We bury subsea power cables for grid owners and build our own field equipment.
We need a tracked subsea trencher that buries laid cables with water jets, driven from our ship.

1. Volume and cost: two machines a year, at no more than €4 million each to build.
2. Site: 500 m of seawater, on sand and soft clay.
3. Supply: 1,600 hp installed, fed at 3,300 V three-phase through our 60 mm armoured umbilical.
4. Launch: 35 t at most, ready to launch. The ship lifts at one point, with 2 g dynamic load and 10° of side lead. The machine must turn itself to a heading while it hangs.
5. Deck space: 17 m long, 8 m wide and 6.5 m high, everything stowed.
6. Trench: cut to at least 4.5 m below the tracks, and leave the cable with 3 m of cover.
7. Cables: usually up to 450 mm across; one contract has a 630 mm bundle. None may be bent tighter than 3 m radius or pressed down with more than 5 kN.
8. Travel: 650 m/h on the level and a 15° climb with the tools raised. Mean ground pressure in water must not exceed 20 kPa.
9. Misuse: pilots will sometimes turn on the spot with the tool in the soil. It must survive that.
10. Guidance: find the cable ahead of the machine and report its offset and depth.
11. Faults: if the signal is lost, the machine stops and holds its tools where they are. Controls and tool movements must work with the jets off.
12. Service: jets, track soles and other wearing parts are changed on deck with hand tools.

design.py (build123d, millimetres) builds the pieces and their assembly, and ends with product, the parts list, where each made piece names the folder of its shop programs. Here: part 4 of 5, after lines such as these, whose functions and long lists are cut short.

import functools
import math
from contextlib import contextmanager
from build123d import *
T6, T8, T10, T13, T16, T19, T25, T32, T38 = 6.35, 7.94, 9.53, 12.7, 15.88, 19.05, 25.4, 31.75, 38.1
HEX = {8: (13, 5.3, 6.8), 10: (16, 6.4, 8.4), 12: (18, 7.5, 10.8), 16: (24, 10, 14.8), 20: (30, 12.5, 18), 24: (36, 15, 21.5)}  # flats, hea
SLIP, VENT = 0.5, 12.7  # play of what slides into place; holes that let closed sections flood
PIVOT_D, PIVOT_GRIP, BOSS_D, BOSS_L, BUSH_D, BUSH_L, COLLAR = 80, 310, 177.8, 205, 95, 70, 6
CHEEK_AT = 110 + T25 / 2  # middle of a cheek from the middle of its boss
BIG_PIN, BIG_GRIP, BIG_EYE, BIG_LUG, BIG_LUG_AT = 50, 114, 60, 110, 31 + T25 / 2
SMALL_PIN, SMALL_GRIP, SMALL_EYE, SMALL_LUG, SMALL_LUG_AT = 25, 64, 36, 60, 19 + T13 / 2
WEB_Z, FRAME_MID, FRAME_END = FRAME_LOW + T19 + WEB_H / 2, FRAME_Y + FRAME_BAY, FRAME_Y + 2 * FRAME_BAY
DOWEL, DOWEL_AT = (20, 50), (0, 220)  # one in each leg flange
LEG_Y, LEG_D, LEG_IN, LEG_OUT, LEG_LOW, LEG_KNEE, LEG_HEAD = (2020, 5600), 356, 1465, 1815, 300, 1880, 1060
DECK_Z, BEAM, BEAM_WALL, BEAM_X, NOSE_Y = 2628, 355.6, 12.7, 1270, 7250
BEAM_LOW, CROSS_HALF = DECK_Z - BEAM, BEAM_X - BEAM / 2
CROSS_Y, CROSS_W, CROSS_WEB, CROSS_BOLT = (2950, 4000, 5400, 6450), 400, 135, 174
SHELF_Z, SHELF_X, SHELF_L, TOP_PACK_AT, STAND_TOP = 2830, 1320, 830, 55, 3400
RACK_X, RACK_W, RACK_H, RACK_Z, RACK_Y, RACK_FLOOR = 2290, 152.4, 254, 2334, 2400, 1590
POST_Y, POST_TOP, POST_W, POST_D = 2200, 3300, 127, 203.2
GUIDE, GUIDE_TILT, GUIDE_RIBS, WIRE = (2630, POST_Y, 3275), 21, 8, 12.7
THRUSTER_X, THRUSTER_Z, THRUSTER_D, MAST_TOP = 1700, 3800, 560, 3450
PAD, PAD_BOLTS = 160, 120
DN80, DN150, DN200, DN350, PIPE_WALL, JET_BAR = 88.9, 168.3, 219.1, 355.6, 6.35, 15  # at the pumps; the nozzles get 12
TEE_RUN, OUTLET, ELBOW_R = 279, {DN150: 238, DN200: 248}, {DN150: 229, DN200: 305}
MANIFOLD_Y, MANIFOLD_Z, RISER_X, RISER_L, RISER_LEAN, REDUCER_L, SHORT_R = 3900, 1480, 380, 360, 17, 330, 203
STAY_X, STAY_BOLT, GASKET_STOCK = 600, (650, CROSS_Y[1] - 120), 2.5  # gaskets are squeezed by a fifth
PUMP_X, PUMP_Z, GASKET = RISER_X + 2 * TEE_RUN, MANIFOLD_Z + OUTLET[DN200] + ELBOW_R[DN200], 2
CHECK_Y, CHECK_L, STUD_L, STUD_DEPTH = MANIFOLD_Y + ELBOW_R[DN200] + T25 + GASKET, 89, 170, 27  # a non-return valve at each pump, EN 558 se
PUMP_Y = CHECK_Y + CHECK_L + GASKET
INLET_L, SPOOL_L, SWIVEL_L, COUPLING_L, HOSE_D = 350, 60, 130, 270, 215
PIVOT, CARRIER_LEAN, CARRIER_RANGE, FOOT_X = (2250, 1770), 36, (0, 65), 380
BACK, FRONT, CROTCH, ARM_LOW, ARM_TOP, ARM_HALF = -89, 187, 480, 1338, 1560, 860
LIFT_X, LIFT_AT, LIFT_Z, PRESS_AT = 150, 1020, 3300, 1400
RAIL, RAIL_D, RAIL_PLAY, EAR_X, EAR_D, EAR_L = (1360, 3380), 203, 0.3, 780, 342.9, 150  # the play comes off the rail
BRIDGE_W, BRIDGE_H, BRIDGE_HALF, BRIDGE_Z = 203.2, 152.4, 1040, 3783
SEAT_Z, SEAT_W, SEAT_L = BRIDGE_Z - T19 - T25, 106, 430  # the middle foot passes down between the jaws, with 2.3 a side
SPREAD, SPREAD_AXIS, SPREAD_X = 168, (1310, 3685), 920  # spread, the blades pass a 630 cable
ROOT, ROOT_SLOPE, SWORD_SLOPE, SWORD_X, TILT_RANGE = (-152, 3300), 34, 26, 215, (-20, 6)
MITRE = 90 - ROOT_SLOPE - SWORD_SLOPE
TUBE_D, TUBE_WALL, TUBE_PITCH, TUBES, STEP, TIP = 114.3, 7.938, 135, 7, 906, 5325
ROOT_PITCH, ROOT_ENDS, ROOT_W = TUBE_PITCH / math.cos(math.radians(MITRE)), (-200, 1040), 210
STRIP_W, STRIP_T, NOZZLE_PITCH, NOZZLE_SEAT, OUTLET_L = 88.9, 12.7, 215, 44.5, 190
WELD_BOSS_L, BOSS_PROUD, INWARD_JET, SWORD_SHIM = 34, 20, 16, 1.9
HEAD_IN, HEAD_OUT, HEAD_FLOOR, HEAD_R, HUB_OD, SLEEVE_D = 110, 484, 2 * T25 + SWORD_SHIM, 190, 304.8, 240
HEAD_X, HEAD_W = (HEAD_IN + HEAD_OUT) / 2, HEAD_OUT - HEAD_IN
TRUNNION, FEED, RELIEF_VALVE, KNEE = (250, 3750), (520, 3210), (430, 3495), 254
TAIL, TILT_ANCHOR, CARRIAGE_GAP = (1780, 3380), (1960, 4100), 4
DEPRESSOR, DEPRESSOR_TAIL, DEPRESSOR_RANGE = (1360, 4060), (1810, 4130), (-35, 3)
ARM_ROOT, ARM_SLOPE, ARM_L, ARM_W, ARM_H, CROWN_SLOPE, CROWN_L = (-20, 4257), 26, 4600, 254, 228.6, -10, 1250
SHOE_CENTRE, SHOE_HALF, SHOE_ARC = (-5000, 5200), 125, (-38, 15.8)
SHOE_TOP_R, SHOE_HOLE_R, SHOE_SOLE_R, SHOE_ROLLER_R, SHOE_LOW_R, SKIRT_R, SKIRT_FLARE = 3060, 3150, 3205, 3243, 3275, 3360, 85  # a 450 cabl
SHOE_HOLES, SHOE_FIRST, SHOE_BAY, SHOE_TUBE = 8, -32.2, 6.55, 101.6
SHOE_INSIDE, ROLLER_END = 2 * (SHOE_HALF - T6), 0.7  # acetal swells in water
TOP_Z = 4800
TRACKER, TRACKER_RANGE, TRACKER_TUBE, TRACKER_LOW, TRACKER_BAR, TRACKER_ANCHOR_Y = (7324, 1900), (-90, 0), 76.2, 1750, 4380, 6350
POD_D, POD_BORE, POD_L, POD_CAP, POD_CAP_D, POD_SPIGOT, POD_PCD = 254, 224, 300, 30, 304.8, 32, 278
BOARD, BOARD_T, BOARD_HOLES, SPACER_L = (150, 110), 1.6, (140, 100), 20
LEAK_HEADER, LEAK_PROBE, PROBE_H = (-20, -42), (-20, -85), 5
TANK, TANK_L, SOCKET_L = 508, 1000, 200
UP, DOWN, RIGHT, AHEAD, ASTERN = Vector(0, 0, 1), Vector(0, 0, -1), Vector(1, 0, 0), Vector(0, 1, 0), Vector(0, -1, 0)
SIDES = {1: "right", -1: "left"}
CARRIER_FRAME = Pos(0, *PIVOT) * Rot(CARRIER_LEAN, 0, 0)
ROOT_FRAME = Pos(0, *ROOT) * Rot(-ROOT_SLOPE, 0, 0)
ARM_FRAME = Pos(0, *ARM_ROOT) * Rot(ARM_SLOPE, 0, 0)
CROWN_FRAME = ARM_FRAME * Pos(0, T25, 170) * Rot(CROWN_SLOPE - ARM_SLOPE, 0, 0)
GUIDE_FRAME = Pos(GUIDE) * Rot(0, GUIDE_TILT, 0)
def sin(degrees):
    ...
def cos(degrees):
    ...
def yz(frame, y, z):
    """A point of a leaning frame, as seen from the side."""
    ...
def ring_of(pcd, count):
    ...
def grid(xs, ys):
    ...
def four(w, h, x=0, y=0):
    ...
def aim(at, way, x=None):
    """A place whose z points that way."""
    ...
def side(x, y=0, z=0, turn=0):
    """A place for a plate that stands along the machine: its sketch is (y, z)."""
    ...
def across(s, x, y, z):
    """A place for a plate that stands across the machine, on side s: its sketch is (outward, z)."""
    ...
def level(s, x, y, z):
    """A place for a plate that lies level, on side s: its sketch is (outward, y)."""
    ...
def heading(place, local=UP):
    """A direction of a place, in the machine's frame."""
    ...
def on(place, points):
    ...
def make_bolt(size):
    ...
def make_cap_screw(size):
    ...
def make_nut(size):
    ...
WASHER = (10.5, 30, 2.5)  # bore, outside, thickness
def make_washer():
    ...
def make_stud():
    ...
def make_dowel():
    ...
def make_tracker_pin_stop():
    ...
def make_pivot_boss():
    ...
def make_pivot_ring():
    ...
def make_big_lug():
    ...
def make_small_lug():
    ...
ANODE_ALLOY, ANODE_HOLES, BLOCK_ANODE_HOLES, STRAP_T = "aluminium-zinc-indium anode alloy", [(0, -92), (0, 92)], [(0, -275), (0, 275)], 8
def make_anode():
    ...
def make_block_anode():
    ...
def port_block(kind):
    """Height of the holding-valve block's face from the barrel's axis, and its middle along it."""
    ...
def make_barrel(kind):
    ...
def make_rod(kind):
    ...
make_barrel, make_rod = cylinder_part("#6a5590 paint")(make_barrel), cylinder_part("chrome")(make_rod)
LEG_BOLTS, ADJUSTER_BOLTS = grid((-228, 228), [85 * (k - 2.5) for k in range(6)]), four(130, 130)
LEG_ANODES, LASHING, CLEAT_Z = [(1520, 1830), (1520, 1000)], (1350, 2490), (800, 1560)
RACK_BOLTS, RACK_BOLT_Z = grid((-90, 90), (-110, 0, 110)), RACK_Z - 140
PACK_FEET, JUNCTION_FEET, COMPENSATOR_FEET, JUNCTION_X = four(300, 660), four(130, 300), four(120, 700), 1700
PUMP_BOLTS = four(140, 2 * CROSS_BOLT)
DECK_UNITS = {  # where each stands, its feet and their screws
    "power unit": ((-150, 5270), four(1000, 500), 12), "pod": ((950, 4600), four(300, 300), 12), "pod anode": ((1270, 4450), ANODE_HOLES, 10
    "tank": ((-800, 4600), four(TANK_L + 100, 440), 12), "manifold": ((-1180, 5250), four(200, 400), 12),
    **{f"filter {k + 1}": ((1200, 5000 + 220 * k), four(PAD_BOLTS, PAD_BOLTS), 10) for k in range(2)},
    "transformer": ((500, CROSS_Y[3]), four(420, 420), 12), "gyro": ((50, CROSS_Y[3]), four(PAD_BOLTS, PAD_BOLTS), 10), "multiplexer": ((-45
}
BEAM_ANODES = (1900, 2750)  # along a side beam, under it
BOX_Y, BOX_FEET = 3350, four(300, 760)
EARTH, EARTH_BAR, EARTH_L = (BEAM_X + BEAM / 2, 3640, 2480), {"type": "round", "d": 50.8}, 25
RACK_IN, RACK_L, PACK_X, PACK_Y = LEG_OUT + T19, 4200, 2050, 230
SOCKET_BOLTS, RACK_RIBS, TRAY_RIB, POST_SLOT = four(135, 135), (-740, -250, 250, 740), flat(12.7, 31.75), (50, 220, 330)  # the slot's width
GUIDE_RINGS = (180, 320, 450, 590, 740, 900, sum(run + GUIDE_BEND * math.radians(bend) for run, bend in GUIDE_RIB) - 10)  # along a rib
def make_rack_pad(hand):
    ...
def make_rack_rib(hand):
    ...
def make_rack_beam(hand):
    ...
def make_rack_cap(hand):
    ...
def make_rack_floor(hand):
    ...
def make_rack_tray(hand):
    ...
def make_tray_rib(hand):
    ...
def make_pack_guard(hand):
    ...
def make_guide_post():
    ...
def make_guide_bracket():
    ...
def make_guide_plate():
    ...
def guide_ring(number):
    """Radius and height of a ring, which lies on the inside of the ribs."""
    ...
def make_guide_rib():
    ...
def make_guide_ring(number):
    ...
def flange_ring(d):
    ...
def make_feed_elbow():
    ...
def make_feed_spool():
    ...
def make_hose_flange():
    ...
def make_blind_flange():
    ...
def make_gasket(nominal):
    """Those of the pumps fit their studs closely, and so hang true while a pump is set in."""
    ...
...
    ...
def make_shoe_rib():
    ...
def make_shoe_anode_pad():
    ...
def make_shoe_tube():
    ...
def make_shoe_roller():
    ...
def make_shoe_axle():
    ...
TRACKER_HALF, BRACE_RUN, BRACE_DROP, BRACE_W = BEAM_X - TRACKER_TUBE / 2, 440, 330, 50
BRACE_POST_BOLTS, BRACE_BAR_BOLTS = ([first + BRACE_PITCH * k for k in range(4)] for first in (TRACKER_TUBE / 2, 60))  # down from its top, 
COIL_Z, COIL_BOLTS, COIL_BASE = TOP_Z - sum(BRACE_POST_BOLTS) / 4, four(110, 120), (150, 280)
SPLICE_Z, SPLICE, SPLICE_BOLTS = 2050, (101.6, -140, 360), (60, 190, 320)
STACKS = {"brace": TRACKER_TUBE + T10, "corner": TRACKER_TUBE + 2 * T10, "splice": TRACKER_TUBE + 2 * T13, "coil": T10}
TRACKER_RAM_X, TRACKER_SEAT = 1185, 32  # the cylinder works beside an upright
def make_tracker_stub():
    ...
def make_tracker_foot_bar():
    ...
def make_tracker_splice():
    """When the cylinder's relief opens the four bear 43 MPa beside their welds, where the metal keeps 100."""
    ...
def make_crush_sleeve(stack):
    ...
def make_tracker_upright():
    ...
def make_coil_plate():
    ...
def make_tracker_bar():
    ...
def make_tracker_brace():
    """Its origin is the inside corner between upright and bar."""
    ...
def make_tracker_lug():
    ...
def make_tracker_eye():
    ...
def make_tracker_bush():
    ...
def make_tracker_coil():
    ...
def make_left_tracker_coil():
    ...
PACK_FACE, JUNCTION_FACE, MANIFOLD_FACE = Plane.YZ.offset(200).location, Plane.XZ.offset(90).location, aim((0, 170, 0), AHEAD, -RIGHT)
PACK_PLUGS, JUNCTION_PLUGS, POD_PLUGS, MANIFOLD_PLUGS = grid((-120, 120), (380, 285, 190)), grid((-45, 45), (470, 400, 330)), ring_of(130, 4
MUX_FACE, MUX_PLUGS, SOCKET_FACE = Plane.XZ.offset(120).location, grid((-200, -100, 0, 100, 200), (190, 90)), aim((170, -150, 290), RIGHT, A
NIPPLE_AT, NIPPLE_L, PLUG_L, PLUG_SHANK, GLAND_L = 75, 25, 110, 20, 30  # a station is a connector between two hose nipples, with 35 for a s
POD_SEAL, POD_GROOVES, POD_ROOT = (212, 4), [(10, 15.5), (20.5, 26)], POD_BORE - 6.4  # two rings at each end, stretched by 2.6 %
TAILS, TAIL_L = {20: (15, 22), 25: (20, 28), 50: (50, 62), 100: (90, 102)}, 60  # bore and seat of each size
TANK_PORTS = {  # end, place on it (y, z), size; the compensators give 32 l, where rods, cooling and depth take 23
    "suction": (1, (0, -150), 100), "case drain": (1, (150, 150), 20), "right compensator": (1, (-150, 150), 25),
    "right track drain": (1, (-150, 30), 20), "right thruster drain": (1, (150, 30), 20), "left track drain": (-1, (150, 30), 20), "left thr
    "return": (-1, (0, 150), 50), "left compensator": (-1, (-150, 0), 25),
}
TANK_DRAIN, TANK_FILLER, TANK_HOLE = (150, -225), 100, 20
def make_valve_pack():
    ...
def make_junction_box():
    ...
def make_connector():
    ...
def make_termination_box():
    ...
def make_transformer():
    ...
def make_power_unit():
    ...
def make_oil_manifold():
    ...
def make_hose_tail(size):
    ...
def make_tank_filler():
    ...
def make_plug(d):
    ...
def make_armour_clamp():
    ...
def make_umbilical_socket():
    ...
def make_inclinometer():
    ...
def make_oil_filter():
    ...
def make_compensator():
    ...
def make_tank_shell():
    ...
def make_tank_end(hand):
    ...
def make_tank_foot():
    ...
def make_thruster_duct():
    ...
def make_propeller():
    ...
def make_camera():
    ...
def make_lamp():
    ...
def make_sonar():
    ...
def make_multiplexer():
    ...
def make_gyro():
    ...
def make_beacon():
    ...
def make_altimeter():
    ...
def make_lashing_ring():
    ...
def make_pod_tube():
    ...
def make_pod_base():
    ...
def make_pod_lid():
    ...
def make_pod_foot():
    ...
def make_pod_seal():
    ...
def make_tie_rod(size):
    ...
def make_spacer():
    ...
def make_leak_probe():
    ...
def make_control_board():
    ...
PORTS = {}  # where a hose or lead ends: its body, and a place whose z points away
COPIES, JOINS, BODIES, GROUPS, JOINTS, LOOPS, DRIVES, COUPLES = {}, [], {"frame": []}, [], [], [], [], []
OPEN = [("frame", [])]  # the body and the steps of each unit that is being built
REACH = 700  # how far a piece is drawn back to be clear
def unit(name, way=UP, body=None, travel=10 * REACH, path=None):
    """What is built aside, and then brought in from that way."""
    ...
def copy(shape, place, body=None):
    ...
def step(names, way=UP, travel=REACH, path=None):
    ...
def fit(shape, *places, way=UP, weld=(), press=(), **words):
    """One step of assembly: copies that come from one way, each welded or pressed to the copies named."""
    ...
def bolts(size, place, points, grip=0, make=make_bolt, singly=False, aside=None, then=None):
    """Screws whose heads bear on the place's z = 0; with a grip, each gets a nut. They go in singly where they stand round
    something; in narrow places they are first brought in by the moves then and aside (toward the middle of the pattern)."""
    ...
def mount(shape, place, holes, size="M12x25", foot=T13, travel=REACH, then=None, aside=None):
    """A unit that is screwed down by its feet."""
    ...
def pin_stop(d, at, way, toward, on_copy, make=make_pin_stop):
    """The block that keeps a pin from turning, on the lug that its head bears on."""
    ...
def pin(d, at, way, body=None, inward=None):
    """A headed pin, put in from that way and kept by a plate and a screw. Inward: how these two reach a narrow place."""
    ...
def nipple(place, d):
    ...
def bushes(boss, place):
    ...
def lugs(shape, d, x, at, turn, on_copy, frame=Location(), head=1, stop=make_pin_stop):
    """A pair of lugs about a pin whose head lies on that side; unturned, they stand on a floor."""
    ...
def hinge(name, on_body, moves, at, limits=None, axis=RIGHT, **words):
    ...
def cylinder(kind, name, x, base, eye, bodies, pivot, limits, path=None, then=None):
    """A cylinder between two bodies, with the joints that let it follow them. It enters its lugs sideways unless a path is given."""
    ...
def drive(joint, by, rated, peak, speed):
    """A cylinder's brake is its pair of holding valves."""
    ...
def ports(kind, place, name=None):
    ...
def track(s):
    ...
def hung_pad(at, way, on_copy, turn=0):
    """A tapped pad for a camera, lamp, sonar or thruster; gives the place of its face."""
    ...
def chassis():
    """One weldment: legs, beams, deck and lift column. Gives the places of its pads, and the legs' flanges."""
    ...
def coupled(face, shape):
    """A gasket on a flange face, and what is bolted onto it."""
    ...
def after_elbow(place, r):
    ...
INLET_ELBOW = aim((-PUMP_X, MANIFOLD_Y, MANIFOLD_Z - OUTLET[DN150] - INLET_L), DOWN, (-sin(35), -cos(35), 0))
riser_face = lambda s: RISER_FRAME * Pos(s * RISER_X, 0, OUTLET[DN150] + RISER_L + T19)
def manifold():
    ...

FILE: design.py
def water():
    with unit("manifold", DOWN, travel=2400):
        manifold()
        coupled(after_elbow(INLET_ELBOW, ELBOW_R[DN150]) * Pos(0, 0, T19), make_blind_flange())
        for s in SIDES:
            coupled(riser_face(s), make_hose_coupling())
    bolts("M20x35", aim((0, STAY_BOLT[1], BEAM_LOW - T13), DOWN, RIGHT), grid((-STAY_BOLT[0], STAY_BOLT[0]), [0]), singly=True)
    for s in SIDES:
        face, valve = (aim((s * PUMP_X, y, PUMP_Z), AHEAD, -RIGHT) for y in (PUMP_Y, CHECK_Y))
        with unit(SIDES[s] + " pump", path=[AHEAD * 60, DOWN * REACH]):
            fit(make_jet_pump(), face)
            for shape, place in ((make_gasket(200), face * Pos(0, 0, -GASKET / 2)), (make_check_valve(), valve), (make_gasket(200), valve * Pos(0, 0, -GASKET / 2))):
                fit(shape, place, way=ASTERN, travel=STUD_L)
            fit(make_stud(), *on(face * Pos(0, 0, STUD_DEPTH), flange_ring(DN200)), way=ASTERN, travel=STUD_L)
        ports("pump", face, SIDES[s] + " pump")
        for y in CROSS_Y[2:]:
            bolts("M20x50", Pos(s * PUMP_X, y, BEAM_LOW + T25), PUMP_BOLTS, aside=(0, 70), then=RIGHT * (-500 * s))
        for place in on(valve * Pos(0, 0, -GASKET - T25 - HEX[20][2]), flange_ring(DN200)):
            fit(make_nut("M20"), place, way=ASTERN, travel=30)
        PORTS[SIDES[s] + " riser"] = "frame", riser_face(s) * Pos(0, 0, GASKET + COUPLING_L - 10)


def plugs(name, face, points):
    fit(make_connector(), *on(face, points), way=heading(face), travel=30)
    PORTS.update({f"{name} {k}": ("frame", place * Pos(0, 0, PLUG_L)) for k, place in enumerate(on(face, points), 1)})


def valve_pack(name, s, x, y, z):
    place = Pos(s * x, y, z) * Rot(0, 0, 90 - 90 * s)
    mount(make_valve_pack(), place, PACK_FEET)
    plugs(f"{SIDES[s]} {name} pack", place * PACK_FACE, PACK_PLUGS[3:] + PACK_PLUGS[:3] if s < 0 else PACK_PLUGS)


def rack(s):
    out, hand, floors = RIGHT * s, SIDES[s], [RACK_Y + RACK_FLOOR * f for f in (0.5, 1.5)]
    with unit(SIDES[s] + " rack", out, travel=1500):
        beam = fit(make_rack_beam(hand), aim((s * RACK_X, LEG_Y[0], RACK_Z - RACK_H / 2), AHEAD, RIGHT))
        for y, way in ((LEG_Y[0] - T6 / 2, ASTERN), (LEG_Y[0] + RACK_L + T6 / 2, AHEAD)):
            fit(make_rack_cap(hand), across(s, RACK_X, y, RACK_Z - RACK_H / 2), way=way, weld=beam, travel=50)
        for y in LEG_Y:
            ribs = fit(make_rack_rib(hand), *(across(s, 0, y + at, 0) for at in (15, LEG_D - 15)), way=-out, weld=beam)
            fit(make_rack_pad(hand), side(s * (LEG_OUT + T19 / 2), y + LEG_D / 2, RACK_BOLT_Z), way=-out, weld=ribs)
        for y in floors:
            ribs = fit(make_rack_rib(hand), *(across(s, 0, y + at, 0) for at in RACK_RIBS), way=-out, weld=beam)
            floor = fit(make_rack_floor(hand), level(s, 0, y, RACK_Z + T13 / 2), weld=[beam, *ribs])
            tray = fit(make_rack_tray(hand), level(s, 0, y, RACK_Z - RACK_H - T6 / 2), way=DOWN, weld=[beam, ribs[0], ribs[-1]])
            fit(make_tray_rib(hand), *(aim((s * RACK_IN, y + at, RACK_Z - RACK_H - T6 - TRAY_RIB["h"] / 2), out, AHEAD) for at in RACK_RIBS), way=DOWN, weld=tray, travel=50)
            fit(make_pack_guard(hand), across(s, 0, y + PACK_Y - 430, RACK_Z + T13), weld=floor)
        if s > 0:
            post = fit(make_guide_post(), Pos(RACK_X, POST_Y, RACK_Z), weld=beam)
            brackets = [fit(make_guide_bracket(), across(1, 0, POST_Y + u * (POST_D + T10) / 2, 0), way=AHEAD * u, weld=post) for u in SIDES]
            with unit("umbilical guide", travel=REACH):
                plate = fit(make_guide_plate(), GUIDE_FRAME * Pos(0, 0, -T13 / 2), weld=brackets)
                ribs = fit(make_guide_rib(), *(GUIDE_FRAME * Rot(0, 0, 360 * (k + 0.5) / GUIDE_RIBS) for k in range(GUIDE_RIBS)), way=heading(GUIDE_FRAME), weld=plate)
                for k in range(1, len(GUIDE_RINGS) + 1):
                    fit(make_guide_ring(k), GUIDE_FRAME * Pos(0, 0, guide_ring(k)[1]), way=heading(GUIDE_FRAME), weld=ribs)
    for y in LEG_Y:
        bolts("M16x35", aim((s * RACK_IN, y + LEG_D / 2, RACK_BOLT_Z), out, AHEAD), RACK_BOLTS, then=UP * 450)
    for name, y in zip(("rear", "front"), floors):
        valve_pack(name, s, PACK_X, y + PACK_Y, RACK_Z + T13)
    if s > 0:
        clamp = GUIDE_FRAME * Pos(0, 0, -T13) * Rot(180, 0, 0)
        mount(make_armour_clamp(), clamp, SOCKET_BOLTS, travel=90, then=heading(clamp, RIGHT) * 500)
        PORTS["armour clamp"] = "frame", clamp * Pos(0, 0, SOCKET_L)


def deck_place(name):
    return Pos(*DECK_UNITS[name][0], DECK_Z + T13)


POD_FLOOR = deck_place("pod") * Pos(0, 0, T13 + POD_CAP)


def instrument(shape, pad, name):
    mount(shape, pad, four(PAD_BOLTS, PAD_BOLTS), "M10x25", travel=200, aside=(0, 45))
    ports(shape.label.lower(), pad, name)


def equipment(pads):
    with unit("tank", travel=REACH):
        middle = deck_place("tank") * Pos(0, 0, T13 + TANK / 2)
        shell = fit(make_tank_shell(), middle * aim((-TANK_L / 2, 0, 0), RIGHT, AHEAD))
        ends = {s: fit(make_tank_end(SIDES[s]), middle * side(s * (TANK_L + T10) / 2), way=RIGHT * s, weld=shell) for s in SIDES}
        outside = lambda s, at: middle * aim((s * (TANK_L / 2 + T10), *at), RIGHT * s)
        for name, (s, at, size) in TANK_PORTS.items():
            fit(make_hose_tail(size), outside(s, at), way=RIGHT * s, weld=ends[s], travel=50)
            PORTS["tank " + name] = "frame", outside(s, at) * Pos(0, 0, TAIL_L)
        for s in SIDES:
            fit(make_tank_foot(), deck_place("tank") * level(s, TANK_L / 2 + 50, 0, T13 / 2), way=DOWN, weld=shell)
        for shape, place, wall in ((make_tank_filler(), middle * Pos(TANK_FILLER - TANK_L / 2, 0, TANK / 2), shell), (make_plug(24), outside(-1, TANK_DRAIN), ends[-1])):
            fit(make_weld_boss(), place, way=heading(place), weld=wall, travel=100)
            fit(shape, place * Pos(0, 0, WELD_BOSS_L), way=heading(place), travel=100)
    bolts("M12x25", deck_place("tank") * Pos(0, 0, T13), DECK_UNITS["tank"][1], singly=True)
    for name, shape in (("power unit", make_power_unit()), ("transformer", make_transformer()), ("manifold", make_oil_manifold())):
        mount(shape, deck_place(name), DECK_UNITS[name][1], aside=(0, 60))
        ports(name, deck_place(name))
    plugs("manifold", deck_place("manifold") * MANIFOLD_FACE, MANIFOLD_PLUGS)
    mount(make_multiplexer(), deck_place("multiplexer"), DECK_UNITS["multiplexer"][1])
    plugs("multiplexer", deck_place("multiplexer") * MUX_FACE, MUX_PLUGS)
    mount(make_anode(), deck_place("pod anode"), ANODE_HOLES, "M10x20", 10)
    for name in ("filter 1", "filter 2"):
        mount(make_oil_filter(), deck_place(name), DECK_UNITS[name][1], "M10x25")
        ports("filter", deck_place(name), name)
    with unit("electronics pod", travel=REACH):
        lid, seals = POD_FLOOR * Pos(0, 0, POD_L) * Rot(180, 0, 0), [(0, 0, sum(groove) / 2) for groove in POD_GROOVES]
        fit(make_pod_foot(), deck_place("pod") * Pos(0, 0, T13 / 2))
        base = fit(make_pod_base(), POD_FLOOR)
        JOINS.append([fit(make_leak_probe(), POD_FLOOR * Pos(*LEAK_PROBE, POD_SPIGOT)), base, "glue"])
        for seal in on(POD_FLOOR, seals):
            fit(make_pod_seal(), seal, travel=40)
        fit(make_spacer(), *on(POD_FLOOR * Pos(0, 0, POD_SPIGOT), four(*BOARD_HOLES)))
        fit(make_control_board(), POD_FLOOR * Pos(0, 0, POD_SPIGOT + SPACER_L))
        bolts("M3x8", POD_FLOOR * Pos(0, 0, POD_SPIGOT + SPACER_L + BOARD_T), four(*BOARD_HOLES), make=make_cap_screw)
        fit(make_pod_tube(), POD_FLOOR)
        fit(make_tie_rod("M10x385"), *on(POD_FLOOR * Pos(0, 0, 385 - POD_CAP - 11), ring_of(POD_PCD, 8)))
        with unit("pod lid", travel=REACH):
            fit(make_pod_lid(), lid)
            for seal in on(lid, seals):
                fit(make_pod_seal(), seal, way=DOWN, travel=40)
            fit(make_plug(16), POD_FLOOR * Pos(0, 0, POD_L + POD_CAP), travel=30)
            plugs("pod", POD_FLOOR * Pos(0, 0, POD_L + POD_CAP), POD_PLUGS)
        fit(make_nut("M10"), *on(POD_FLOOR * Pos(0, 0, POD_L + POD_CAP), ring_of(POD_PCD, 8)), travel=30)
    bolts("M12x25", deck_place("pod") * Pos(0, 0, T13), DECK_UNITS["pod"][1])
    seat = Pos(BEAM_X, BOX_Y, DECK_Z + T16)
    mount(make_termination_box(), seat, BOX_FEET)
    ports("termination box", seat)
    mount(make_umbilical_socket(), seat * SOCKET_FACE, SOCKET_BOLTS, travel=200)
    PORTS["umbilical socket"] = "frame", seat * SOCKET_FACE * Pos(0, 0, SOCKET_L)
    stud = aim(EARTH, RIGHT) * Pos(0, 0, EARTH_L)
    bolts("M10x20", stud, [(0, 0)])
    PORTS["earth stud"] = "frame", stud * Pos(0, 0, HEX[10][1])
    junction = Pos(JUNCTION_X, LEG_Y[0] + LEG_D / 2, DECK_Z)
    mount(make_junction_box(), junction, JUNCTION_FEET)
    plugs("junction", junction * JUNCTION_FACE, JUNCTION_PLUGS)
    for shape, name in ((make_camera(), "head camera"), (make_beacon(), "beacon"), (make_altimeter(), "altimeter")):
        instrument(shape, pads[name], name)
    instrument(make_gyro(), deck_place("gyro"), "gyro")
    for s, name in SIDES.items():
        valve_pack("top", s, SHELF_X, SHELF_Y + TOP_PACK_AT, SHELF_Z)
        place = Pos(s * COMPENSATOR_X, COMPENSATOR_Y, BEAM_LOW - T13) * Rot(0, 180, 0)
        mount(make_compensator(), place, COMPENSATOR_FEET, travel=200)
        ports("compensator", place, name + " compensator")
        for shape, key in ((make_camera(), "camera"), (make_lamp(), "lamp"), (make_lamp(), "head lamp"), (make_sonar(), "sonar")):
            instrument(shape, pads[key, s], f"{name} {key}")
        place = pads["thruster", s]
        axis = place * side(0, 0, THRUSTER_Z - MAST_TOP - T16)
        parts = [copy(make_thruster_duct(), place), copy(make_propeller(), axis, name + " propeller")]
        step(parts, UP)
        bolts("M10x25", place * Pos(0, 0, T13), four(PAD_BOLTS, PAD_BOLTS), singly=True)
        PORTS[name + " thruster"] = "frame", axis * Pos(0, 0, -260) * Rot(180, 0, 0)
        PORTS[name + " thruster drain"] = "frame", PORTS[name + " thruster"][1] * Pos(0, -48, 0)
        hinge(name + " thruster", "frame", name + " propeller", axis.position, axis=heading(axis))
        drive(name + " thruster", parts, 200, 260, 6000)
        for y, way in ((LEG_Y[0], ASTERN), (LEG_Y[1] + LEG_D, AHEAD)):
            for x, z in LEG_ANODES:
                mount(make_anode(), aim((s * x, y, z), way, RIGHT), ANODE_HOLES, "M10x20", 10, travel=100)
        for at in BEAM_ANODES:
            mount(make_block_anode(), Pos(s * BEAM_X, LEG_Y[0] + LEG_D + at, BEAM_LOW) * Rot(0, 180, 0), BLOCK_ANODE_HOLES, "M12x20", STRAP_T, travel=20, then=RIGHT * (300 * s))
        mount(make_lashing_ring(), aim((s * LASHING[0], LEG_Y[0], LASHING[1]), ASTERN, RIGHT), ANODE_HOLES, "M12x30", 15, travel=100)


def carrier():
    """The H-shaped box with its pivot bosses and rail ears."""
    frame, ahead, along, middle = CARRIER_FRAME, heading(CARRIER_FRAME, AHEAD), heading(CARRIER_FRAME), (BACK + FRONT) / 2
    front = fit(make_carrier_front(), frame * across(1, 0, FRONT + T13 / 2, 0))
    crotch = fit(make_carrier_crotch(), frame * Pos(0, middle, CROTCH + T13 / 2), way=-ahead, weld=front)
    diaphragms = fit(make_carrier_diaphragm(), *(frame * Pos(0, middle, z) for z in DIAPHRAGMS), way=-ahead, weld=front)
    ribs = fit(make_carrier_rib(), *(frame * side(s * BIG_LUG_AT) for s in SIDES), way=-ahead, weld=[front, diaphragms[1]])
    walls = [fit(make_carrier_wall(), frame * across(s, 0, middle, 0), way=-ahead, weld=[front, crotch, *diaphragms]) for s in SIDES]
    top = fit(make_carrier_top(), frame * Pos(0, middle, ARM_TOP - T19 / 2), way=-ahead, weld=[front, *ribs])
    feet = {s: fit(make_carrier_leg(), *(frame * side(s * FOOT_X + u * 88) for u in SIDES), way=-ahead, weld=[front, crotch]) for s in SIDES}
    back = fit(make_carrier_back(), frame * across(1, 0, BACK - T13 / 2, 0), way=-ahead, weld=[*walls, top, *feet[1], *feet[-1]])
    seat = lambda x, post: fit(make_bridge_seat(), Pos(x, RAIL[0], SEAT_Z + T25 / 2), weld=post)
    seats = {0: seat(0, fit(make_centre_post(), side(0), way=along, weld=top))}
    lugs(make_big_lug(), BIG_PIN, 0, (FRONT + T13 + BIG_LUG, PRESS_AT), -90, front, frame)
    bosses = {}
    for s in SIDES:
        out = RIGHT * s
        bosses[s] = fit(make_pivot_boss(), side(s * FOOT_X, *PIVOT, -90), way=out, weld=feet[s])
        fit(make_carrier_end(), frame * side(s * (ARM_HALF + T10 / 2)), way=out, weld=[back, front])
        ears = fit(make_ear_plate(), *(side(s * EAR_X + u * 58) for u in SIDES), way=along, weld=top)
        boss = fit(make_ear_boss(), aim((s * EAR_X, *RAIL), out, AHEAD), way=out, weld=ears)
        seats[s] = seat(s * EAR_X, fit(make_ear_post(), side(s * EAR_X), weld=boss))
        lugs(make_big_lug(), BIG_PIN, s * LIFT_X, (FRONT + T13 + BIG_LUG, LIFT_AT), -90, front, frame, s)
    for s, name in seats.items():
        fit(make_shear_pin(), *on(Pos(s * EAR_X, RAIL[0], SEAT_Z + T25), SHEAR_PINS), press=name, travel=50)
    for s in SIDES:
        bushes(bosses[s], side(s * FOOT_X, *PIVOT, -90))
    mount(make_block_anode(), frame * aim((0, FRONT + T13, CARRIER_ANODE), AHEAD, UP), BLOCK_ANODE_HOLES, "M12x20", STRAP_T, travel=200)


feed_elbow_place = lambda s: aim((s * (HEAD_OUT + T25 + GASKET + T19 + SPOOL_L), *FEED), RIGHT * s, UP)
feed_face = lambda s: after_elbow(feed_elbow_place(s), ELBOW_R[DN150]) * Pos(0, 0, SWIVEL_L + T19)

def sword_head(s):
    out, into = RIGHT * s, heading(ROOT_FRAME)
    floor = fit(make_head_floor(), ROOT_FRAME * level(s, SWORD_X, 0, HEAD_FLOOR - T25 / 2))
    wall = fit(make_plenum_inner_wall(), ROOT_FRAME * side(s * (SWORD_X - (PLENUM_W + T16) / 2)), way=into, weld=floor)
    rim = fit(make_plenum_rim(), ROOT_FRAME * side(s * SWORD_X), way=out, weld=[wall, floor])
    stays = fit(make_plenum_stay(), *(ROOT_FRAME * aim((s * (SWORD_X - PLENUM_W / 2), *at), out) for at in PLENUM_STAYS), way=out, weld=wall)
    wall = fit(make_plenum_outer_wall(), ROOT_FRAME * side(s * (PLENUM_OUT - T16 / 2)), way=out, weld=[floor, rim, *stays])
    tubes = [fit(shape, aim((s * PLENUM_OUT, *at), out), way=out, weld=wall) for shape, at in ((make_plenum_feed(), FEED), (make_plenum_relief(), RELIEF_VALVE))]
    inner = fit(make_head_inner_side(), side(s * (HEAD_IN + T13 / 2)), way=into, weld=floor)
    slope = math.degrees(math.atan2(RAIL[1] - HEAD_HEEL[1], RAIL[0] - HEAD_HEEL[0]) - math.asin(HEAD_R / math.dist(RAIL, HEAD_HEEL)))
    walls = [fit(shape, side(s * HEAD_X), way=out, weld=[inner, floor]) for shape in (make_head_roof(), make_head_bulkhead())]
    walls.append(fit(make_head_belly(), Pos(s * HEAD_X, *HEAD_HEEL) * Rot(slope, 0, 0) * Pos(0, 340, 15), way=out, weld=inner))
    outer = fit(make_head_outer_side(), side(s * (HEAD_OUT - T13 / 2)), way=out, weld=[floor, *walls, *tubes])
    hub_place = side(s * HEAD_X, *RAIL, -60)
    hub = fit(make_head_hub(), hub_place, way=out, weld=[inner, outer])
    tails = fit(make_head_tail(), *(side(s * (HEAD_X + u * BIG_LUG_AT)) for u in SIDES), way=AHEAD, weld=hub)
    pin_stop(BIG_PIN, (s * HEAD_X, *TAIL), out, ASTERN, tails[0])
    fit(make_trunnion(), aim((s * HEAD_IN, *TRUNNION), out), way=out, weld=[inner, outer])
    fit(make_trunnion_ring(), side(s * (HEAD_OUT + T13 / 2), *TRUNNION), way=out, weld=outer)
    fit(make_feed_pad(), side(s * (HEAD_OUT + T25 / 2), *FEED), way=out, weld=[outer, tubes[0]])
    fit(make_relief_pad(), aim((s * (HEAD_OUT + T25 / 2), *RELIEF_VALVE), out, AHEAD), way=out, weld=[outer, tubes[1]])
    knee = ROOT_FRAME * aim((s * HEAD_OUT, ROOT_ENDS[1] - KNEE / 2 - 12, HEAD_FLOOR + KNEE / 2 + 8), out, AHEAD)
    fit(make_knee_cap(), knee * Pos(0, 0, KNEE_L + T10 / 2), way=out, weld=fit(make_knee(), knee, way=out, weld=outer))
    nipple(hub_place, HUB_WAIST)
    mount(make_anode(), Pos(s * HEAD_X, *HEAD_ANODE) * Rot(0, 0, 90), ANODE_HOLES, "M10x20", 10, travel=100)


def sword_blade(s):
    down = Vector(0, sin(SWORD_SLOPE), -cos(SWORD_SLOPE))
    along = down.cross(RIGHT)
    root = lambda k: aim((ROOT_FRAME * Pos(s * SWORD_X, (k - 1) * ROOT_PITCH, 0)).position, along, down)
    flange, tubes, seats = fit(make_sword_flange(), ROOT_FRAME * Pos(s * SWORD_X, 0, T25 / 2)), {}, {}
    for k in range(1, TUBES + 1):
        tubes[k] = fit((make_left_sword_tube if s < 0 and k > 1 else make_sword_tube)(k), root(k), way=along, weld=flange)
    for k in range(TUBES, 1, -1):
        fit(make_tube_cap(), root(k) * Pos(0, 0, tube_length(k) + T8 / 2), way=along, weld=tubes[k], travel=20)
        seats[k] = [root(k) * aim((TUBE_D / 2 + BOSS_PROUD, 0, z), RIGHT) for z in nozzles(k)]
        fit(make_weld_boss(), *(seat * Pos(0, 0, -WELD_BOSS_L) for seat in seats[k]), way=down, weld=tubes[k], travel=50)
    proud = math.sqrt((TUBE_D / 2) ** 2 - ((TUBE_PITCH - STRIP_W) / 2) ** 2) + STRIP_T / 2
    for k in range(1, TUBES):
        for u in SIDES:
            fit(make_sword_strip(k), Pos(u * proud, 0, 0) * root(k + 0.5), way=RIGHT * u, weld=[tubes[k], tubes[k + 1], flange], travel=50)
    outlet = root(1) * Pos(0, 0, tube_length(1)) * Rot(0, -2 * MITRE, 0)
    with unit(SIDES[s] + " backwash", heading(outlet), travel=300):
        pipe = fit(make_backwash_pipe(), outlet, weld=tubes[1])
        fit(make_backwash_orifice(), outlet * Pos(0, 0, OUTLET_L - 60), way=heading(outlet), weld=pipe, travel=100)
    fit(make_sword_eye(), *(root(1) * aim((-TUBE_D / 2, 0, z), AHEAD, DOWN) for z in SWORD_EYES), way=-down, weld=tubes[1], travel=50)
    fit(make_nozzle(), *(seat for row in seats.values() for seat in row), way=down, travel=50)
    fit(make_inward_jet(), *(root(k) * aim((0, -s * TUBE_D / 2, z), ASTERN * s) for k in seats for z in inward_jets(k)), way=RIGHT * -s, travel=30)


def sword(s):
    """Head and carriage, ready for the rail."""
    out, name = RIGHT * s, SIDES[s]
    with unit(name + " sword head", body=name + " sword"):
        sword_head(s)
    with unit(name + " carriage", AHEAD, name + " carriage", 1200):
        inner = fit(make_inner_carriage_cheek(), side(s * (HEAD_IN - CARRIAGE_GAP - T25 / 2)))
        beam = fit(make_carriage_beam(), aim((s * (HEAD_IN - CARRIAGE_GAP), CARRIAGE_FRONT + CARRIAGE_BEAM["w"] / 2, TILT_ANCHOR[1]), out, AHEAD), way=out, weld=inner)
        lugs(make_big_lug(), BIG_PIN, s * HEAD_X, TILT_ANCHOR, 90, beam, head=s)
        pair = fit(make_small_lug(), *(aim((s * SPREAD_EYE, SPREAD_AXIS[0] + u * SMALL_LUG_AT, SPREAD_AXIS[1]), AHEAD, UP * s) for u in SIDES), way=out, weld=inner, travel=100)
        pin_stop(SMALL_PIN, (s * SPREAD_EYE, *SPREAD_AXIS), ASTERN, -out, pair[1])
        outer = fit(make_outer_carriage_cheek(), side(s * (HEAD_OUT + CARRIAGE_GAP + T25 / 2)), way=out, weld=beam)
        for u, cheek in ((-s, inner), (s, outer)):
            ring = fit(make_carriage_ring(), side(s * HEAD_X + u * (CARRIAGE_W + T25) / 2, *RAIL), way=RIGHT * u, weld=cheek, travel=50)
            JOINS.append([fit(make_thrust_washer(), side(s * HEAD_X + u * (CARRIAGE_W - THRUST_T) / 2, *RAIL), way=DOWN), ring, "glue"])
            jaws = [aim((s * HEAD_X + u * (CARRIAGE_W + T25) / 2, RAIL[0] - v * JAW, JAW_Z), AHEAD * v, RIGHT) for v in SIDES]
            fit(make_jaw_plate(), *(jaw * Pos(0, 0, T13 / 2) for jaw in jaws), weld=cheek, travel=150)
            fit(make_jaw_shim(), *(jaw * Pos(0, 0, T13 + JAW_SHIM / 2) for jaw in jaws), travel=150)
            fit(make_jaw_pad(), *(jaw * Pos(0, 0, T13 + JAW_SHIM + T16 / 2) for jaw in jaws), travel=150)
            for jaw in jaws:
                bolts("M8x25", jaw * Rot(180, 0, 0), JAW_SCREWS)
        hinge(name + " sword", name + " carriage", name + " sword", (s * HEAD_X, *RAIL), TILT_RANGE, after={"depressor": -25})
        drive(name + " sword", cylinder("tilt", name + " tilt", s * HEAD_X, TILT_ANCHOR, TAIL, (name + " carriage", name + " sword"), RAIL, TILT_RANGE, [(ASTERN + DOWN) * 180]), 100000, 113000, 1)
        pin(BIG_PIN, (s * HEAD_X, *TILT_ANCHOR), out)
    pin(BIG_PIN, (s * HEAD_X, *TAIL), out, name + " sword")
    OPEN.append((name + " carriage", OPEN[-1][1]))
    for u in SIDES:
        face = aim((s * HEAD_X + u * (CARRIAGE_W / 2 + T25), *RAIL), RIGHT * u, AHEAD)
        sleeve = fit(make_slide_sleeve(), face, way=RIGHT * u, travel=SLEEVE_L + 5)
        fit(make_rail_wiper(), face * Pos(0, 0, SLEEVE_FLANGE - WIPER[1]), way=RIGHT * u, press=sleeve, travel=20)
        bolts("M10x30", face * Pos(0, 0, SLEEVE_FLANGE), ring_of(SLEEVE_PCD, 6))
    OPEN.pop()


def bridge():
    box_beam = fit(make_bridge(), aim((-BRIDGE_HALF, RAIL[0], BRIDGE_Z + BRIDGE_H / 2), RIGHT, UP))
    _, middle, _ = fit(make_bridge_foot(), *(Pos(x, RAIL[0], BRIDGE_Z - T19 / 2) * Rot(180, 0, 0) for x in (-EAR_X, 0, EAR_X)), way=DOWN, weld=box_beam)
    fit(make_bridge_gusset(), *(aim((0, RAIL[0], BRIDGE_Z), RIGHT * u, AHEAD * u) for u in SIDES), weld=[box_beam, middle], travel=200)
    for s in SIDES:
        for u in SIDES:
            fit(make_wear_strip(), aim((s * (WEAR_FROM + WEAR_STRIP[0] / 2), RAIL[0] + u * (BRIDGE_W + T6) / 2, JAW_Z), AHEAD * u, RIGHT), way=AHEAD * u, weld=box_beam, travel=50)
        end = aim((s * BRIDGE_HALF, RAIL[0], JAW_Z), (s * cos(BRIDGE_MITRE), 0, -sin(BRIDGE_MITRE)), AHEAD * s)
        fit(make_bridge_cap(), end * Pos(0, 0, T6 / 2), way=RIGHT * s, weld=box_beam, travel=50)
        pair = fit(make_spacing_lug(), *(across(s, SPREAD_X, SPREAD_AXIS[0] + u * SMALL_LUG_AT, SPREAD_AXIS[1]) for u in SIDES), way=DOWN, weld=box_beam, travel=100)
        pin_stop(SMALL_PIN, (s * SPREAD_X, *SPREAD_AXIS), ASTERN, UP, pair[1])
        cheek = fit(make_depressor_cheek(), side(s * CHEEK_AT, *DEPRESSOR), weld=box_beam)
        ring = fit(make_pivot_ring(), aim((s * (CHEEK_AT + T25 / 2), *DEPRESSOR), RIGHT * s), way=RIGHT * s, weld=cheek, travel=50)
        if s > 0:
            pin_stop(PIVOT_D, (0, *DEPRESSOR), RIGHT, UP, ring)


def depressor_head():
    along = heading(ARM_FRAME, AHEAD)
    flange = fit(make_depressor_flange(), ARM_FRAME * across(1, 0, T25 / 2, 0))
    heel = yz(ARM_FRAME, T25, -225)
    slope = math.degrees(math.atan2(DEPRESSOR[1] - heel[1], DEPRESSOR[0] - heel[0]) - math.asin(115 / math.dist(DEPRESSOR, heel)))
    sides = fit(make_depressor_side(), *(side(s * NECK_SIDE) for s in SIDES), way=along, weld=flange)
    fit(make_depressor_belly(), Pos(0, *heel) * Rot(slope, 0, 0) * Pos(0, 560, 16), way=DOWN, weld=sides)
    boss = fit(make_pivot_boss(), side(0, *DEPRESSOR, -90), way=RIGHT, weld=sides)
    tails = fit(make_depressor_tail(), *(side(s * BIG_LUG_AT) for s in SIDES), way=AHEAD, weld=boss)
    pin_stop(BIG_PIN, (0, *DEPRESSOR_TAIL), RIGHT, ASTERN, tails[0])
    crown = fit(make_depressor_crown(), CROWN_FRAME * aim((0, 0, 0), AHEAD, UP), way=UP + along, weld=[flange, *sides])
    instrument(make_inclinometer(), hung_pad((CROWN_FRAME * Pos(100, 560, CROWN_BOX["w"] / 2)).position, heading(CROWN_FRAME), crown), "inclinometer")
    bushes(boss, side(0, *DEPRESSOR, -90))
    for s in SIDES:
        mount(make_anode(), aim((s * (NECK_SIDE + T13 / 2), *DEPRESSOR_ANODE), RIGHT * s, UP), ANODE_HOLES, "M10x20", 10, travel=150)


def depressor_arm():
    back, up = -heading(ARM_FRAME, AHEAD), heading(ARM_FRAME)
    flange = fit(make_arm_flange(), ARM_FRAME * across(1, 0, -T25 / 2, 0))
    arm = fit(make_arm(), ARM_FRAME * aim((0, -T25, 0), ASTERN, RIGHT), way=back, weld=flange)
    for s in SIDES:
        fit(make_arm_rib(115), *(ARM_FRAME * aim((x, -T25, s * ARM_H / 2), RIGHT * s, UP * s) for x in (-111, -37, 37, 111)), way=up * s, weld=[flange, arm], travel=200)
        fit(make_arm_rib(80), *(ARM_FRAME * aim((s * ARM_W / 2, -T25, z), UP * -s, RIGHT * s) for z in (-97, 0, 97)), way=RIGHT * s, weld=[flange, arm], travel=200)
    fit(make_arm_eye(), ARM_FRAME * side(0, 100 - ARM_L, ARM_H / 2), way=up, weld=arm, travel=100)
    fit(make_arm_foot(), ARM_FRAME * across(1, 0, -ARM_L - T19 / 2, 0), way=back, weld=arm)


def shoe():
    arc = lambda angle: side(0, *SHOE_CENTRE, angle - 90)
    left = fit(make_shoe_side(), side(T6 / 2 - SHOE_HALF))
    plates = [fit(shape, place, way=RIGHT, weld=left) for shape, place in ((make_shoe_roof(), arc(ROOF_ARC[0])), (make_shoe_sole(), arc(SOLE_ARC[0])), (make_shoe_neck(), side(0)))]
    sides = {-1: left, 1: fit(make_shoe_side(), side(SHOE_HALF - T6 / 2), way=RIGHT, weld=plates)}
    fit(make_shoe_tube(), *(side(-SHOE_HALF, *on_shoe(SHOE_HOLE_R, SHOE_FIRST + k * SHOE_BAY)) for k in range(SHOE_HOLES)), way=RIGHT, weld=sides.values())
    fit(make_shoe_flange(), ARM_FRAME * across(1, 0, SHOE_FACE + T19 / 2, 0), way=heading(ARM_FRAME, AHEAD), weld=[*sides.values(), plates[2]])
    pad = SHOE_ANODE * aim((0, 0, 0), -RIGHT, UP)
    fit(make_shoe_anode_pad(), pad * Pos(0, 0, T16 / 2), way=-RIGHT, weld=left, travel=100)
    for s in SIDES:
        skirt = fit(make_shoe_skirt(), arc(SKIRT_ARC[s < 0]) * Rot(90 - 90 * s, 0, 0), way=DOWN, weld=sides[s])
        tip = arc(SKIRT_ARC[0]) * Pos(SHOE_LOW_R, 0, s * (SHOE_HALF - T6 / 2)) * Rot(0, -s * math.degrees(math.atan2(SKIRT_FLARE, SKIRT_R - SHOE_LOW_R)), 0)
        fit(make_skirt_tip(), tip, way=heading(tip, RIGHT), weld=skirt, travel=150)
        fit(make_shoe_rib(), *(Pos(s * SHOE_HALF, 0, 0) * arc(SHOE_FIRST + (k + 0.5) * SHOE_BAY) * Rot(90 * s, 0, 0) for k in range(SHOE_HOLES - 1)), way=RIGHT * s, weld=[sides[s], skirt], travel=100)
    spots = [on_shoe(SHOE_ROLLER_R, a) for a in ROLLER_ANGLES]
    for k, spot in enumerate(spots):
        with unit(f"shoe roller {k + 1}", heading(arc(ROLLER_ANGLES[k]), RIGHT), travel=200):
            fit(make_shoe_axle(), side(-SHOE_INSIDE / 2, *spot))
            fit(make_shoe_roller(), side(ROLLER_END - SHOE_INSIDE / 2, *spot), way=RIGHT, travel=SHOE_INSIDE)
    for s in SIDES:
        fit(make_bolt("M8x20"), *(aim((s * SHOE_HALF, *spot), RIGHT * s) for spot in spots), way=RIGHT * s, travel=30)
    mount(make_anode(), pad * Pos(0, 0, T16), ANODE_HOLES, "M10x25", 10, travel=100)


def tool():
    with unit("carrier", ASTERN, "carrier", 1500):
        carrier()
    for s in SIDES:
        pin(PIVOT_D, (s * FOOT_X, *PIVOT), RIGHT * s)
    hinge("carrier", "frame", "carrier", (0, *PIVOT), CARRIER_RANGE)  # over a 630 cable the controller stops it at 56, before the heads reach the cable
    for s, name in SIDES.items():
        ram = cylinder("lift", name + " lift", s * LIFT_X, LIFT_BASE, LIFT_EYE, ("frame", "carrier"), PIVOT, CARRIER_RANGE, then=(UP + ASTERN) * 550)
        pin(BIG_PIN, (s * LIFT_X, *LIFT_BASE), RIGHT * s, "frame", (UP + ASTERN) * 700)
        pin(BIG_PIN, (s * LIFT_X, *LIFT_EYE), RIGHT * s, "carrier", AHEAD * 300)
    drive("carrier", ram, 300000, 318000, 1)  # both cylinders, pulling on their shortest arm; one is named
    for s, name in SIDES.items():
        with unit(name + " sword head on its carriage", travel=1500):
            sword(s)
    OPEN.append(("carrier", OPEN[-1][1]))
    fit(make_cross_rail(), side(SLIP - EAR_X - EAR_L / 2, *RAIL), way=RIGHT, travel=2 * ARM_HALF + 100)
    for s in SIDES:
        face = aim((s * (EAR_X + EAR_L / 2 + T13), *RAIL), RIGHT * s, AHEAD)
        fit(make_rail_cap(), face * Pos(0, 0, -T13 / 2), way=RIGHT * s, travel=50)
        bolts("M12x35", face, ring_of(CAP_PCD, 10))
    for s, name in SIDES.items():
        axis, base, eye = name + " spacing", (s * SPREAD_X, *SPREAD_AXIS), (s * SPREAD_EYE, *SPREAD_AXIS)
        barrel, (high, along) = aim(base, RIGHT * -s, AHEAD * s), port_block("spacing")
        rams = [copy(make_barrel("spacing"), barrel, axis + " barrel"), copy(make_rod("spacing"), aim(eye, RIGHT * s, AHEAD), axis + " rod")]
        step(rams, RIGHT * s, travel=900)
        pin(SMALL_PIN, eye, ASTERN, name + " carriage")
        PORTS[axis] = axis + " barrel", barrel * aim((s * 0.8 * SMALL_PIN, high - 12, along), RIGHT * s, UP)
        JOINTS.append({"name": axis, "type": "slide", "on": "carrier", "moves": name + " carriage", "at": (s * HEAD_X, *RAIL), "axis": RIGHT * s, "range": [0, SPREAD]})
        hinge(axis + " swing", "carrier", axis + " barrel", base, [-1, 1], AHEAD)
        JOINTS.append({"name": axis + " stroke", "type": "slide", "on": axis + " barrel", "moves": axis + " rod", "at": eye, "axis": RIGHT * -s, "range": [-SPREAD, 0]})
        LOOPS.append({"between": [axis + " rod", name + " carriage"], "at": eye, "axis": AHEAD})
        drive(axis, rams, 46000, 52000, 10)  # it pulls with 52 kN at 250 bar
    with unit("bridge", travel=REACH):
        bridge()
    bolts("M20x40", Pos(0, RAIL[0], BRIDGE_Z), [(x + u, v) for x in (-EAR_X, 0, EAR_X) for u, v in SEAT_BOLTS])
    for s in SIDES:
        pin(SMALL_PIN, (s * SPREAD_X, *SPREAD_AXIS), ASTERN)
    OPEN.pop()
    for s, name in SIDES.items():
        OPEN.append((name + " sword", OPEN[-1][1]))
        for shape in (make_sword_shim(), make_sword_gasket()):
            fit(shape, ROOT_FRAME * Pos(s * SWORD_X, 0, T25 + SWORD_SHIM / 2), way=-heading(ROOT_FRAME), travel=50)
        with unit(name + " sword blade", -heading(ROOT_FRAME), travel=300):
            sword_blade(s)
        bolts("M16x50", ROOT_FRAME * Pos(s * SWORD_X, 0, 0) * Rot(0, 180, 0), ROOT_BOLTS, make=make_cap_screw)
        valve = aim((s * (HEAD_OUT + T25 + GASKET), *RELIEF_VALVE), RIGHT * s, AHEAD)
        fit(make_gasket(80), valve * Pos(0, 0, -GASKET / 2), way=RIGHT * s, travel=50)
        mount(make_jet_valve(), valve, flange_ring(DN80), "M16x45", T19, travel=100)
        inlet = feed_elbow_place(s) * Pos(0, 0, -SPOOL_L)
        fit(make_gasket(150), inlet * Pos(0, 0, -T19 - GASKET / 2), way=RIGHT * s, travel=50)
        with unit(name + " feed elbow", RIGHT * s, travel=400):
            part = fit(make_hose_flange(), inlet * Pos(0, 0, -T19 / 2))
            neck = after_elbow(feed_elbow_place(s), ELBOW_R[DN150])
            for shape, place in ((make_feed_spool(), inlet), (make_feed_elbow(), feed_elbow_place(s)), (make_feed_neck(), neck), (make_hose_flange(), feed_face(s) * Pos(0, 0, -T19 / 2))):
                part = fit(shape, place, way=heading(place), weld=part)
        bolts("M20x45", inlet, flange_ring(DN150), singly=True)
        coupled(feed_face(s), make_hose_coupling())
        PORTS[name + " feed"] = name + " sword", feed_face(s) * Pos(0, 0, GASKET + COUPLING_L - 10)
        PORTS[name + " jet valve"] = name + " sword", valve * aim((0, s * VALVE_PORT[0], VALVE_PORT[1]), AHEAD * s, RIGHT)
        OPEN.pop()
    with unit("depressor head", body="depressor", travel=REACH):
        depressor_head()
    OPEN.append(("carrier", OPEN[-1][1]))
    pin(PIVOT_D, (0, *DEPRESSOR), RIGHT)
    hinge("depressor", "carrier", "depressor", (0, *DEPRESSOR), DEPRESSOR_RANGE)
    drive("depressor", cylinder("depressor", "depressor", 0, PRESS_BASE, DEPRESSOR_TAIL, ("carrier", "depressor"), DEPRESSOR, DEPRESSOR_RANGE, then=UP * 1500 + AHEAD * 200), 80000, 88000, 1)  # lifting; it presses with 14 kN m
    pin(BIG_PIN, (0, *PRESS_BASE), RIGHT)
    pin(BIG_PIN, (0, *DEPRESSOR_TAIL), RIGHT, "depressor")
    OPEN[-1] = "depressor", OPEN[-1][1]
    back = -heading(ARM_FRAME, AHEAD)
    with unit("depressor arm", back, travel=300):
        depressor_arm()
    bolts("M20x50", ARM_FRAME * aim((0, -T25, 0), ASTERN, RIGHT), ARM_BOLTS, singly=True)
    with unit("shoe", back, travel=300):
        shoe()
    bolts("M16x60", ARM_FRAME * aim((0, -ARM_L, 0), AHEAD, RIGHT), SHOE_FLANGE_BOLTS, 2 * T19, singly=True)
    OPEN.pop()


def sleeved(stack, place, points):
    """Bolts through laminate whose face is the place's z = 0. Those of a coil end in its base, the others in nuts."""
    way, grip, t, through = heading(place), STACKS[stack], WASHER[2], stack != "coil"
    fit(make_crush_sleeve(stack), *on(place * Pos(0, 0, -grip), points), way=way, travel=grip + 5)
    for z, out in ((0, way), (-grip - t, -way))[: 1 + through]:
        fit(make_washer(), *on(place * Pos(0, 0, z), points), way=out, travel=10)
    size = {"brace": "M10x110", "corner": "M10x120", "splice": "M10x120", "coil": "M10x30"}[stack]
    bolts(size, place * Pos(0, 0, t), points, (grip + 2 * t) * through, then=None if through else ASTERN * 100)


def tracker():
    bar_at = lambda top: aim((-TRACKER_HALF, TRACKER_Y, top - TRACKER_TUBE / 2), RIGHT, AHEAD)
    with unit("tracker frame", AHEAD, "tracker", REACH):
        low = fit(make_tracker_foot_bar(), bar_at(TRACKER_LOW))
        lugs(make_tracker_lug(), SMALL_PIN, TRACKER_RAM_X, TRACKER_EYE, 180, low, stop=make_tracker_pin_stop)
        eyes = {}
        for s in SIDES:
            stub = fit(make_tracker_stub(), Pos(s * BEAM_X, TRACKER_Y, TRACKER_LOW - TRACKER_TUBE), weld=low)
            eyes[s] = fit(make_tracker_eye(), side(s * BEAM_X, *TRACKER, 90), way=ASTERN, weld=stub, travel=100)
            fit(make_tracker_splice(), *(side(s * BEAM_X + u * (TRACKER_TUBE + T13) / 2, TRACKER_Y, SPLICE_Z) for u in SIDES), weld=stub)
        for s in SIDES:
            fit(make_tracker_bush(), side(s * BEAM_X, *TRACKER), way=-RIGHT, press=eyes[s], travel=50)
            fit(make_tracker_upright(), Pos(s * BEAM_X, TRACKER_Y, SPLICE_Z))
            sleeved("splice", aim((s * (BEAM_X + TRACKER_TUBE / 2 + T13), TRACKER_Y, SPLICE_Z), RIGHT * s, UP), grid(SPLICE_BOLTS, [0]))
        for top in (TRACKER_BAR, TOP_Z):
            fit(make_tracker_bar(), bar_at(top), way=AHEAD)
            for s in SIDES:
                rear, plated = aim((0, TRACKER_Y - TRACKER_TUBE / 2 - T10, top), ASTERN, RIGHT), top == TOP_Z
                fit(make_tracker_brace(), across(s, TRACKER_HALF, TRACKER_Y - (TRACKER_TUBE + T10) / 2, top - TRACKER_TUBE), way=ASTERN, travel=100)
                if plated:
                    fit(make_coil_plate(), across(1, s * BEAM_X, TRACKER_Y + (TRACKER_TUBE + T10) / 2, COIL_Z), way=AHEAD, travel=100)
                sleeved("brace", rear, [(s * (TRACKER_HALF - x), -TRACKER_TUBE / 2) for x in BRACE_BAR_BOLTS])
                sleeved("corner" if plated else "brace", rear, [(s * BEAM_X, -down) for down in BRACE_POST_BOLTS])
        for s in SIDES:
            face = aim((s * BEAM_X, TRACKER_Y + TRACKER_TUBE / 2 + T10, COIL_Z), AHEAD, RIGHT)
            fit(make_tracker_coil() if s > 0 else make_left_tracker_coil(), face * Rot(0, 0, 180), way=AHEAD, travel=100)
            ports("coil", face * Rot(0, 0, 180), SIDES[s] + " coil")
            sleeved("coil", face * Pos(0, 0, -T10) * Rot(180, 0, 0), COIL_BOLTS)
    for s in SIDES:
        pin(SMALL_PIN, (s * BEAM_X, *TRACKER), RIGHT * s)
    hinge("tracker", "frame", "tracker", (0, *TRACKER), TRACKER_RANGE)
    drive("tracker", cylinder("tracker", "tracker", TRACKER_RAM_X, TRACKER_BASE, TRACKER_EYE, ("frame", "tracker"), TRACKER, TRACKER_RANGE, [DOWN * 250]), 2500, 3900, 5)
    pin(SMALL_PIN, (TRACKER_RAM_X, *TRACKER_BASE), RIGHT)
    pin(SMALL_PIN, (TRACKER_RAM_X, *TRACKER_EYE), RIGHT, "tracker")


LIFT_BASE, LIFT_EYE = (CROSS_Y[1] - BEAM / 2 - BIG_LUG, LIFT_Z), yz(CARRIER_FRAME, FRONT + T13 + BIG_LUG, LIFT_AT)
PRESS_BASE, SPREAD_EYE = yz(CARRIER_FRAME, FRONT + T13 + BIG_LUG, PRESS_AT), HEAD_IN - CARRIAGE_GAP + SMALL_LUG
TRACKER_Y = TRACKER[0] + TRACKER_TUBE

TRACKER_BASE, TRACKER_EYE = (TRACKER_ANCHOR_Y, BEAM_LOW - SMALL_LUG), (TRACKER_Y, TRACKER_LOW - TRACKER_TUBE - SMALL_LUG)
SHELF_Y, COMPENSATOR_X, COMPENSATOR_Y = LEG_Y[0] + T13 + SHELF_L / 2, 1640, 3250


def build():
    with unit("chassis"):
        pads = chassis()
    water()
    for s, name in SIDES.items():
        for k, y in enumerate(LEG_Y):
            fit(make_dowel(), aim((s * LEG_OUT, y + LEG_D / 2, WEB_Z + DOWEL_AT[1]), RIGHT * s), way=RIGHT * s, press=pads["flange", s, k], travel=60)
        with unit(name + " track", RIGHT * s, travel=2500):
            track(s)
        for y in LEG_Y:
            bolts("M24x80", aim((s * LEG_OUT, y + LEG_D / 2, WEB_Z), RIGHT * -s, AHEAD), LEG_BOLTS, 2 * T25, aside=(120, 0), then=RIGHT * (-130 * s))
    equipment(pads)
    for s in SIDES:
        rack(s)
    tool()
    tracker()


# ---------------------------------------------------------------- hoses and leads
LEAD_D, CORE_D, HEADER_TOP = 12, 6, POD_SPIGOT + SPACER_L + BOARD_T + 12
ARCHES = {
    1: [(810, 550, 4300), (740, 670, 4760), (580, 950, 5290), (420, 1400, 5590), (350, 2050, 5290), (330, 2640, 4700), (360, 3000, 4200), (RISER_X, 3330, 3350)],
    -1: [(-780, 540, 4390), (-740, 660, 4930), (-720, 960, 5410), (-700, 1550, 5700), (-620, 2350, 5340), (-620, 2780, 4780), (-470, 3040, 4180), (-RISER_X, 3330, 3350)],
}
# From, to, diameter, whether it is a loom (two hoses of that diameter about a lead), and its way: the straight
# length out of the first port, the corners, and the straight length into the last. A name puts what follows on that body.
# A way from a "{}" port is that of the right side, and is mirrored on the left.
WAYS = [
    ("{} rear pack 3", "{} track", 32, True, [320, (1990, 1980, 2390), (1648, 1956, 2470), (1670, 1970, 1310), (1660, 1890, 1090), (1648, 1956, 470), (1960, 1200, 940), 250]),
    ("{} rear pack 2", "{} brake", 14, True, [210, (2130, 2350, 2470), (1742, 1956, 2430), (1960, 2010, 2170), (1720, 1990, 1720), (1742, 1956, 600), 100]),
    ("{} top pack 3", "{} tilt", 22, True, [260, (1650, 2800, 2810), (1090, 2700, 2660), (610, 2620, 2330), (610, 2440, 1760), "carrier", (610, 2060, 1780), (610, 1880, 2380), (790, 1990, 3020), (780, 2330, 3480), "{} tilt barrel", (470, 2420, 3780), 90]),
    ("{} top pack 6", "{} spacing", 14, True, [130, (1550, 2620, 2800), (1250, 2460, 2770), (680, 2620, 2330), (680, 2440, 1760), "carrier", (680, 2060, 1780), (680, 1880, 2380), 170]),
    ("{} top pack 2", "{} jet valve", 14, True, [200, (1800, 2340, 2860), (1550, 2380, 2790), (1110, 2140, 2720), (740, 2620, 2330), (740, 2440, 1760), "carrier", (740, 2060, 1780), (740, 1880, 2380), (790, 1620, 3720), (840, 1580, 3870), (790, 1500, 4080), (660, 900, 4250), "{} sword", (610, 560, 4200), 100]),
    ("left top pack 5", "depressor", 22, True, [160, (-1770, 2700, 2890), (-1700, 2700, 2730), (-1310, 2600, 2810), (-1010, 2640, 2580), (-810, 2620, 2330), (-810, 2440, 1760), "carrier", (-810, 2060, 1780), (-810, 1880, 2380), (-530, 2150, 2570), (-280, 1810, 2790), 140]),
    ("right top pack 5", "inclinometer lead", LEAD_D, False, [200, (1590, 2680, 2780), (1230, 2790, 2780), (800, 2620, 2330), (800, 2440, 1760), "carrier", (800, 2060, 1780), (800, 1880, 2380), (880, 1640, 3760), (840, 1500, 4170), (630, 1330, 4160), (300, 1400, 4330), "depressor", (110, 1100, 4400), 380]),
    ("{} top pack 4", "{} lift", 22, True, [290, (1660, 2810, 3010), (1420, 2890, 2920), (300, 3010, 3070), 140]),
    ("armour clamp", "umbilical socket", 60, False, [260, (2300, 2560, 2640), (2150, 2950, 2960), 260]),
    ("power unit suction", "tank suction", 120, False, [590, 430]),
    ("termination box right pump", "right pump cable", 45, False, [70, (1130, 4090, 2680), (1110, 5430, 2810), 160]),
    ("termination box left pump", "left pump cable", 45, False, [90, (1120, 3950, 2790), (1110, 5000, 2820), (1060, 5250, 2810), (940, 5440, 2920), 150]),
    ("manifold 2", "left front pack 1", 38, True, [330, (-2460, 5280, 2780), 460]),
    ("manifold 1", "right front pack 1", 38, True, [310, (2600, 5120, 3050), 190]),
    ("{} front pack 2", "{} rear pack 4", 32, True, [220, 220]),
    ("{} rear pack 1", "{} top pack 1", 26, True, [410, (2360, 2950, 2630), (2230, 2790, 2680), 130]),
    ("power unit pressure", "filter 2 in", 45, False, [190, (1410, 5210, 3160), 180]),
    ("filter 2 out", "manifold pressure", 45, False, [120, (680, 5140, 2820), (600, 5070, 2900), (270, 5020, 3210), (-200, 5230, 3210), (-670, 5280, 3210), 220]),
    ("manifold return", "filter 1 in", 45, False, [250, (1810, 4630, 2790), 170]),
    ("filter 1 out", "tank return", 45, False, [50, (750, 5040, 2670), (-20, 5090, 2710), (-1240, 4930, 2670), 360]),
    ("termination box power unit", "power unit cable", 38, False, [160, (1070, 4020, 2680), (540, 4830, 2750), (50, 5200, 3330), 140]),
    ("termination box transformer", "transformer in", 26, False, [50, (1360, 4640, 2650), (1250, 5380, 2850), 150]),
    ("right front pack 4", "right thruster", 26, True, [370, (2400, 5430, 2570), (1970, 5440, 2830), (1640, 5670, 3280), 240]),
    ("left rear pack 5", "left thruster", 26, True, [190, (-2590, 3240, 2760), (-1470, 2240, 3540), 330]),
    ("right front pack 5", "tracker", 14, True, [220, (2170, 5770, 2330), (1660, 6130, 2400), 100]),
    ("right compensator oil", "tank right compensator", 32, False, [200, (1560, 3950, 2700), (700, 4300, 2760), 250]),
    ("left compensator oil", "tank left compensator", 32, False, [500, (-1600, 4300, 2600), 230]),
    ("{} front pack 3", "{} compensator sensor", LEAD_D, False, [130, (2220, 4680, 2490), (1860, 4140, 2270), 40]),
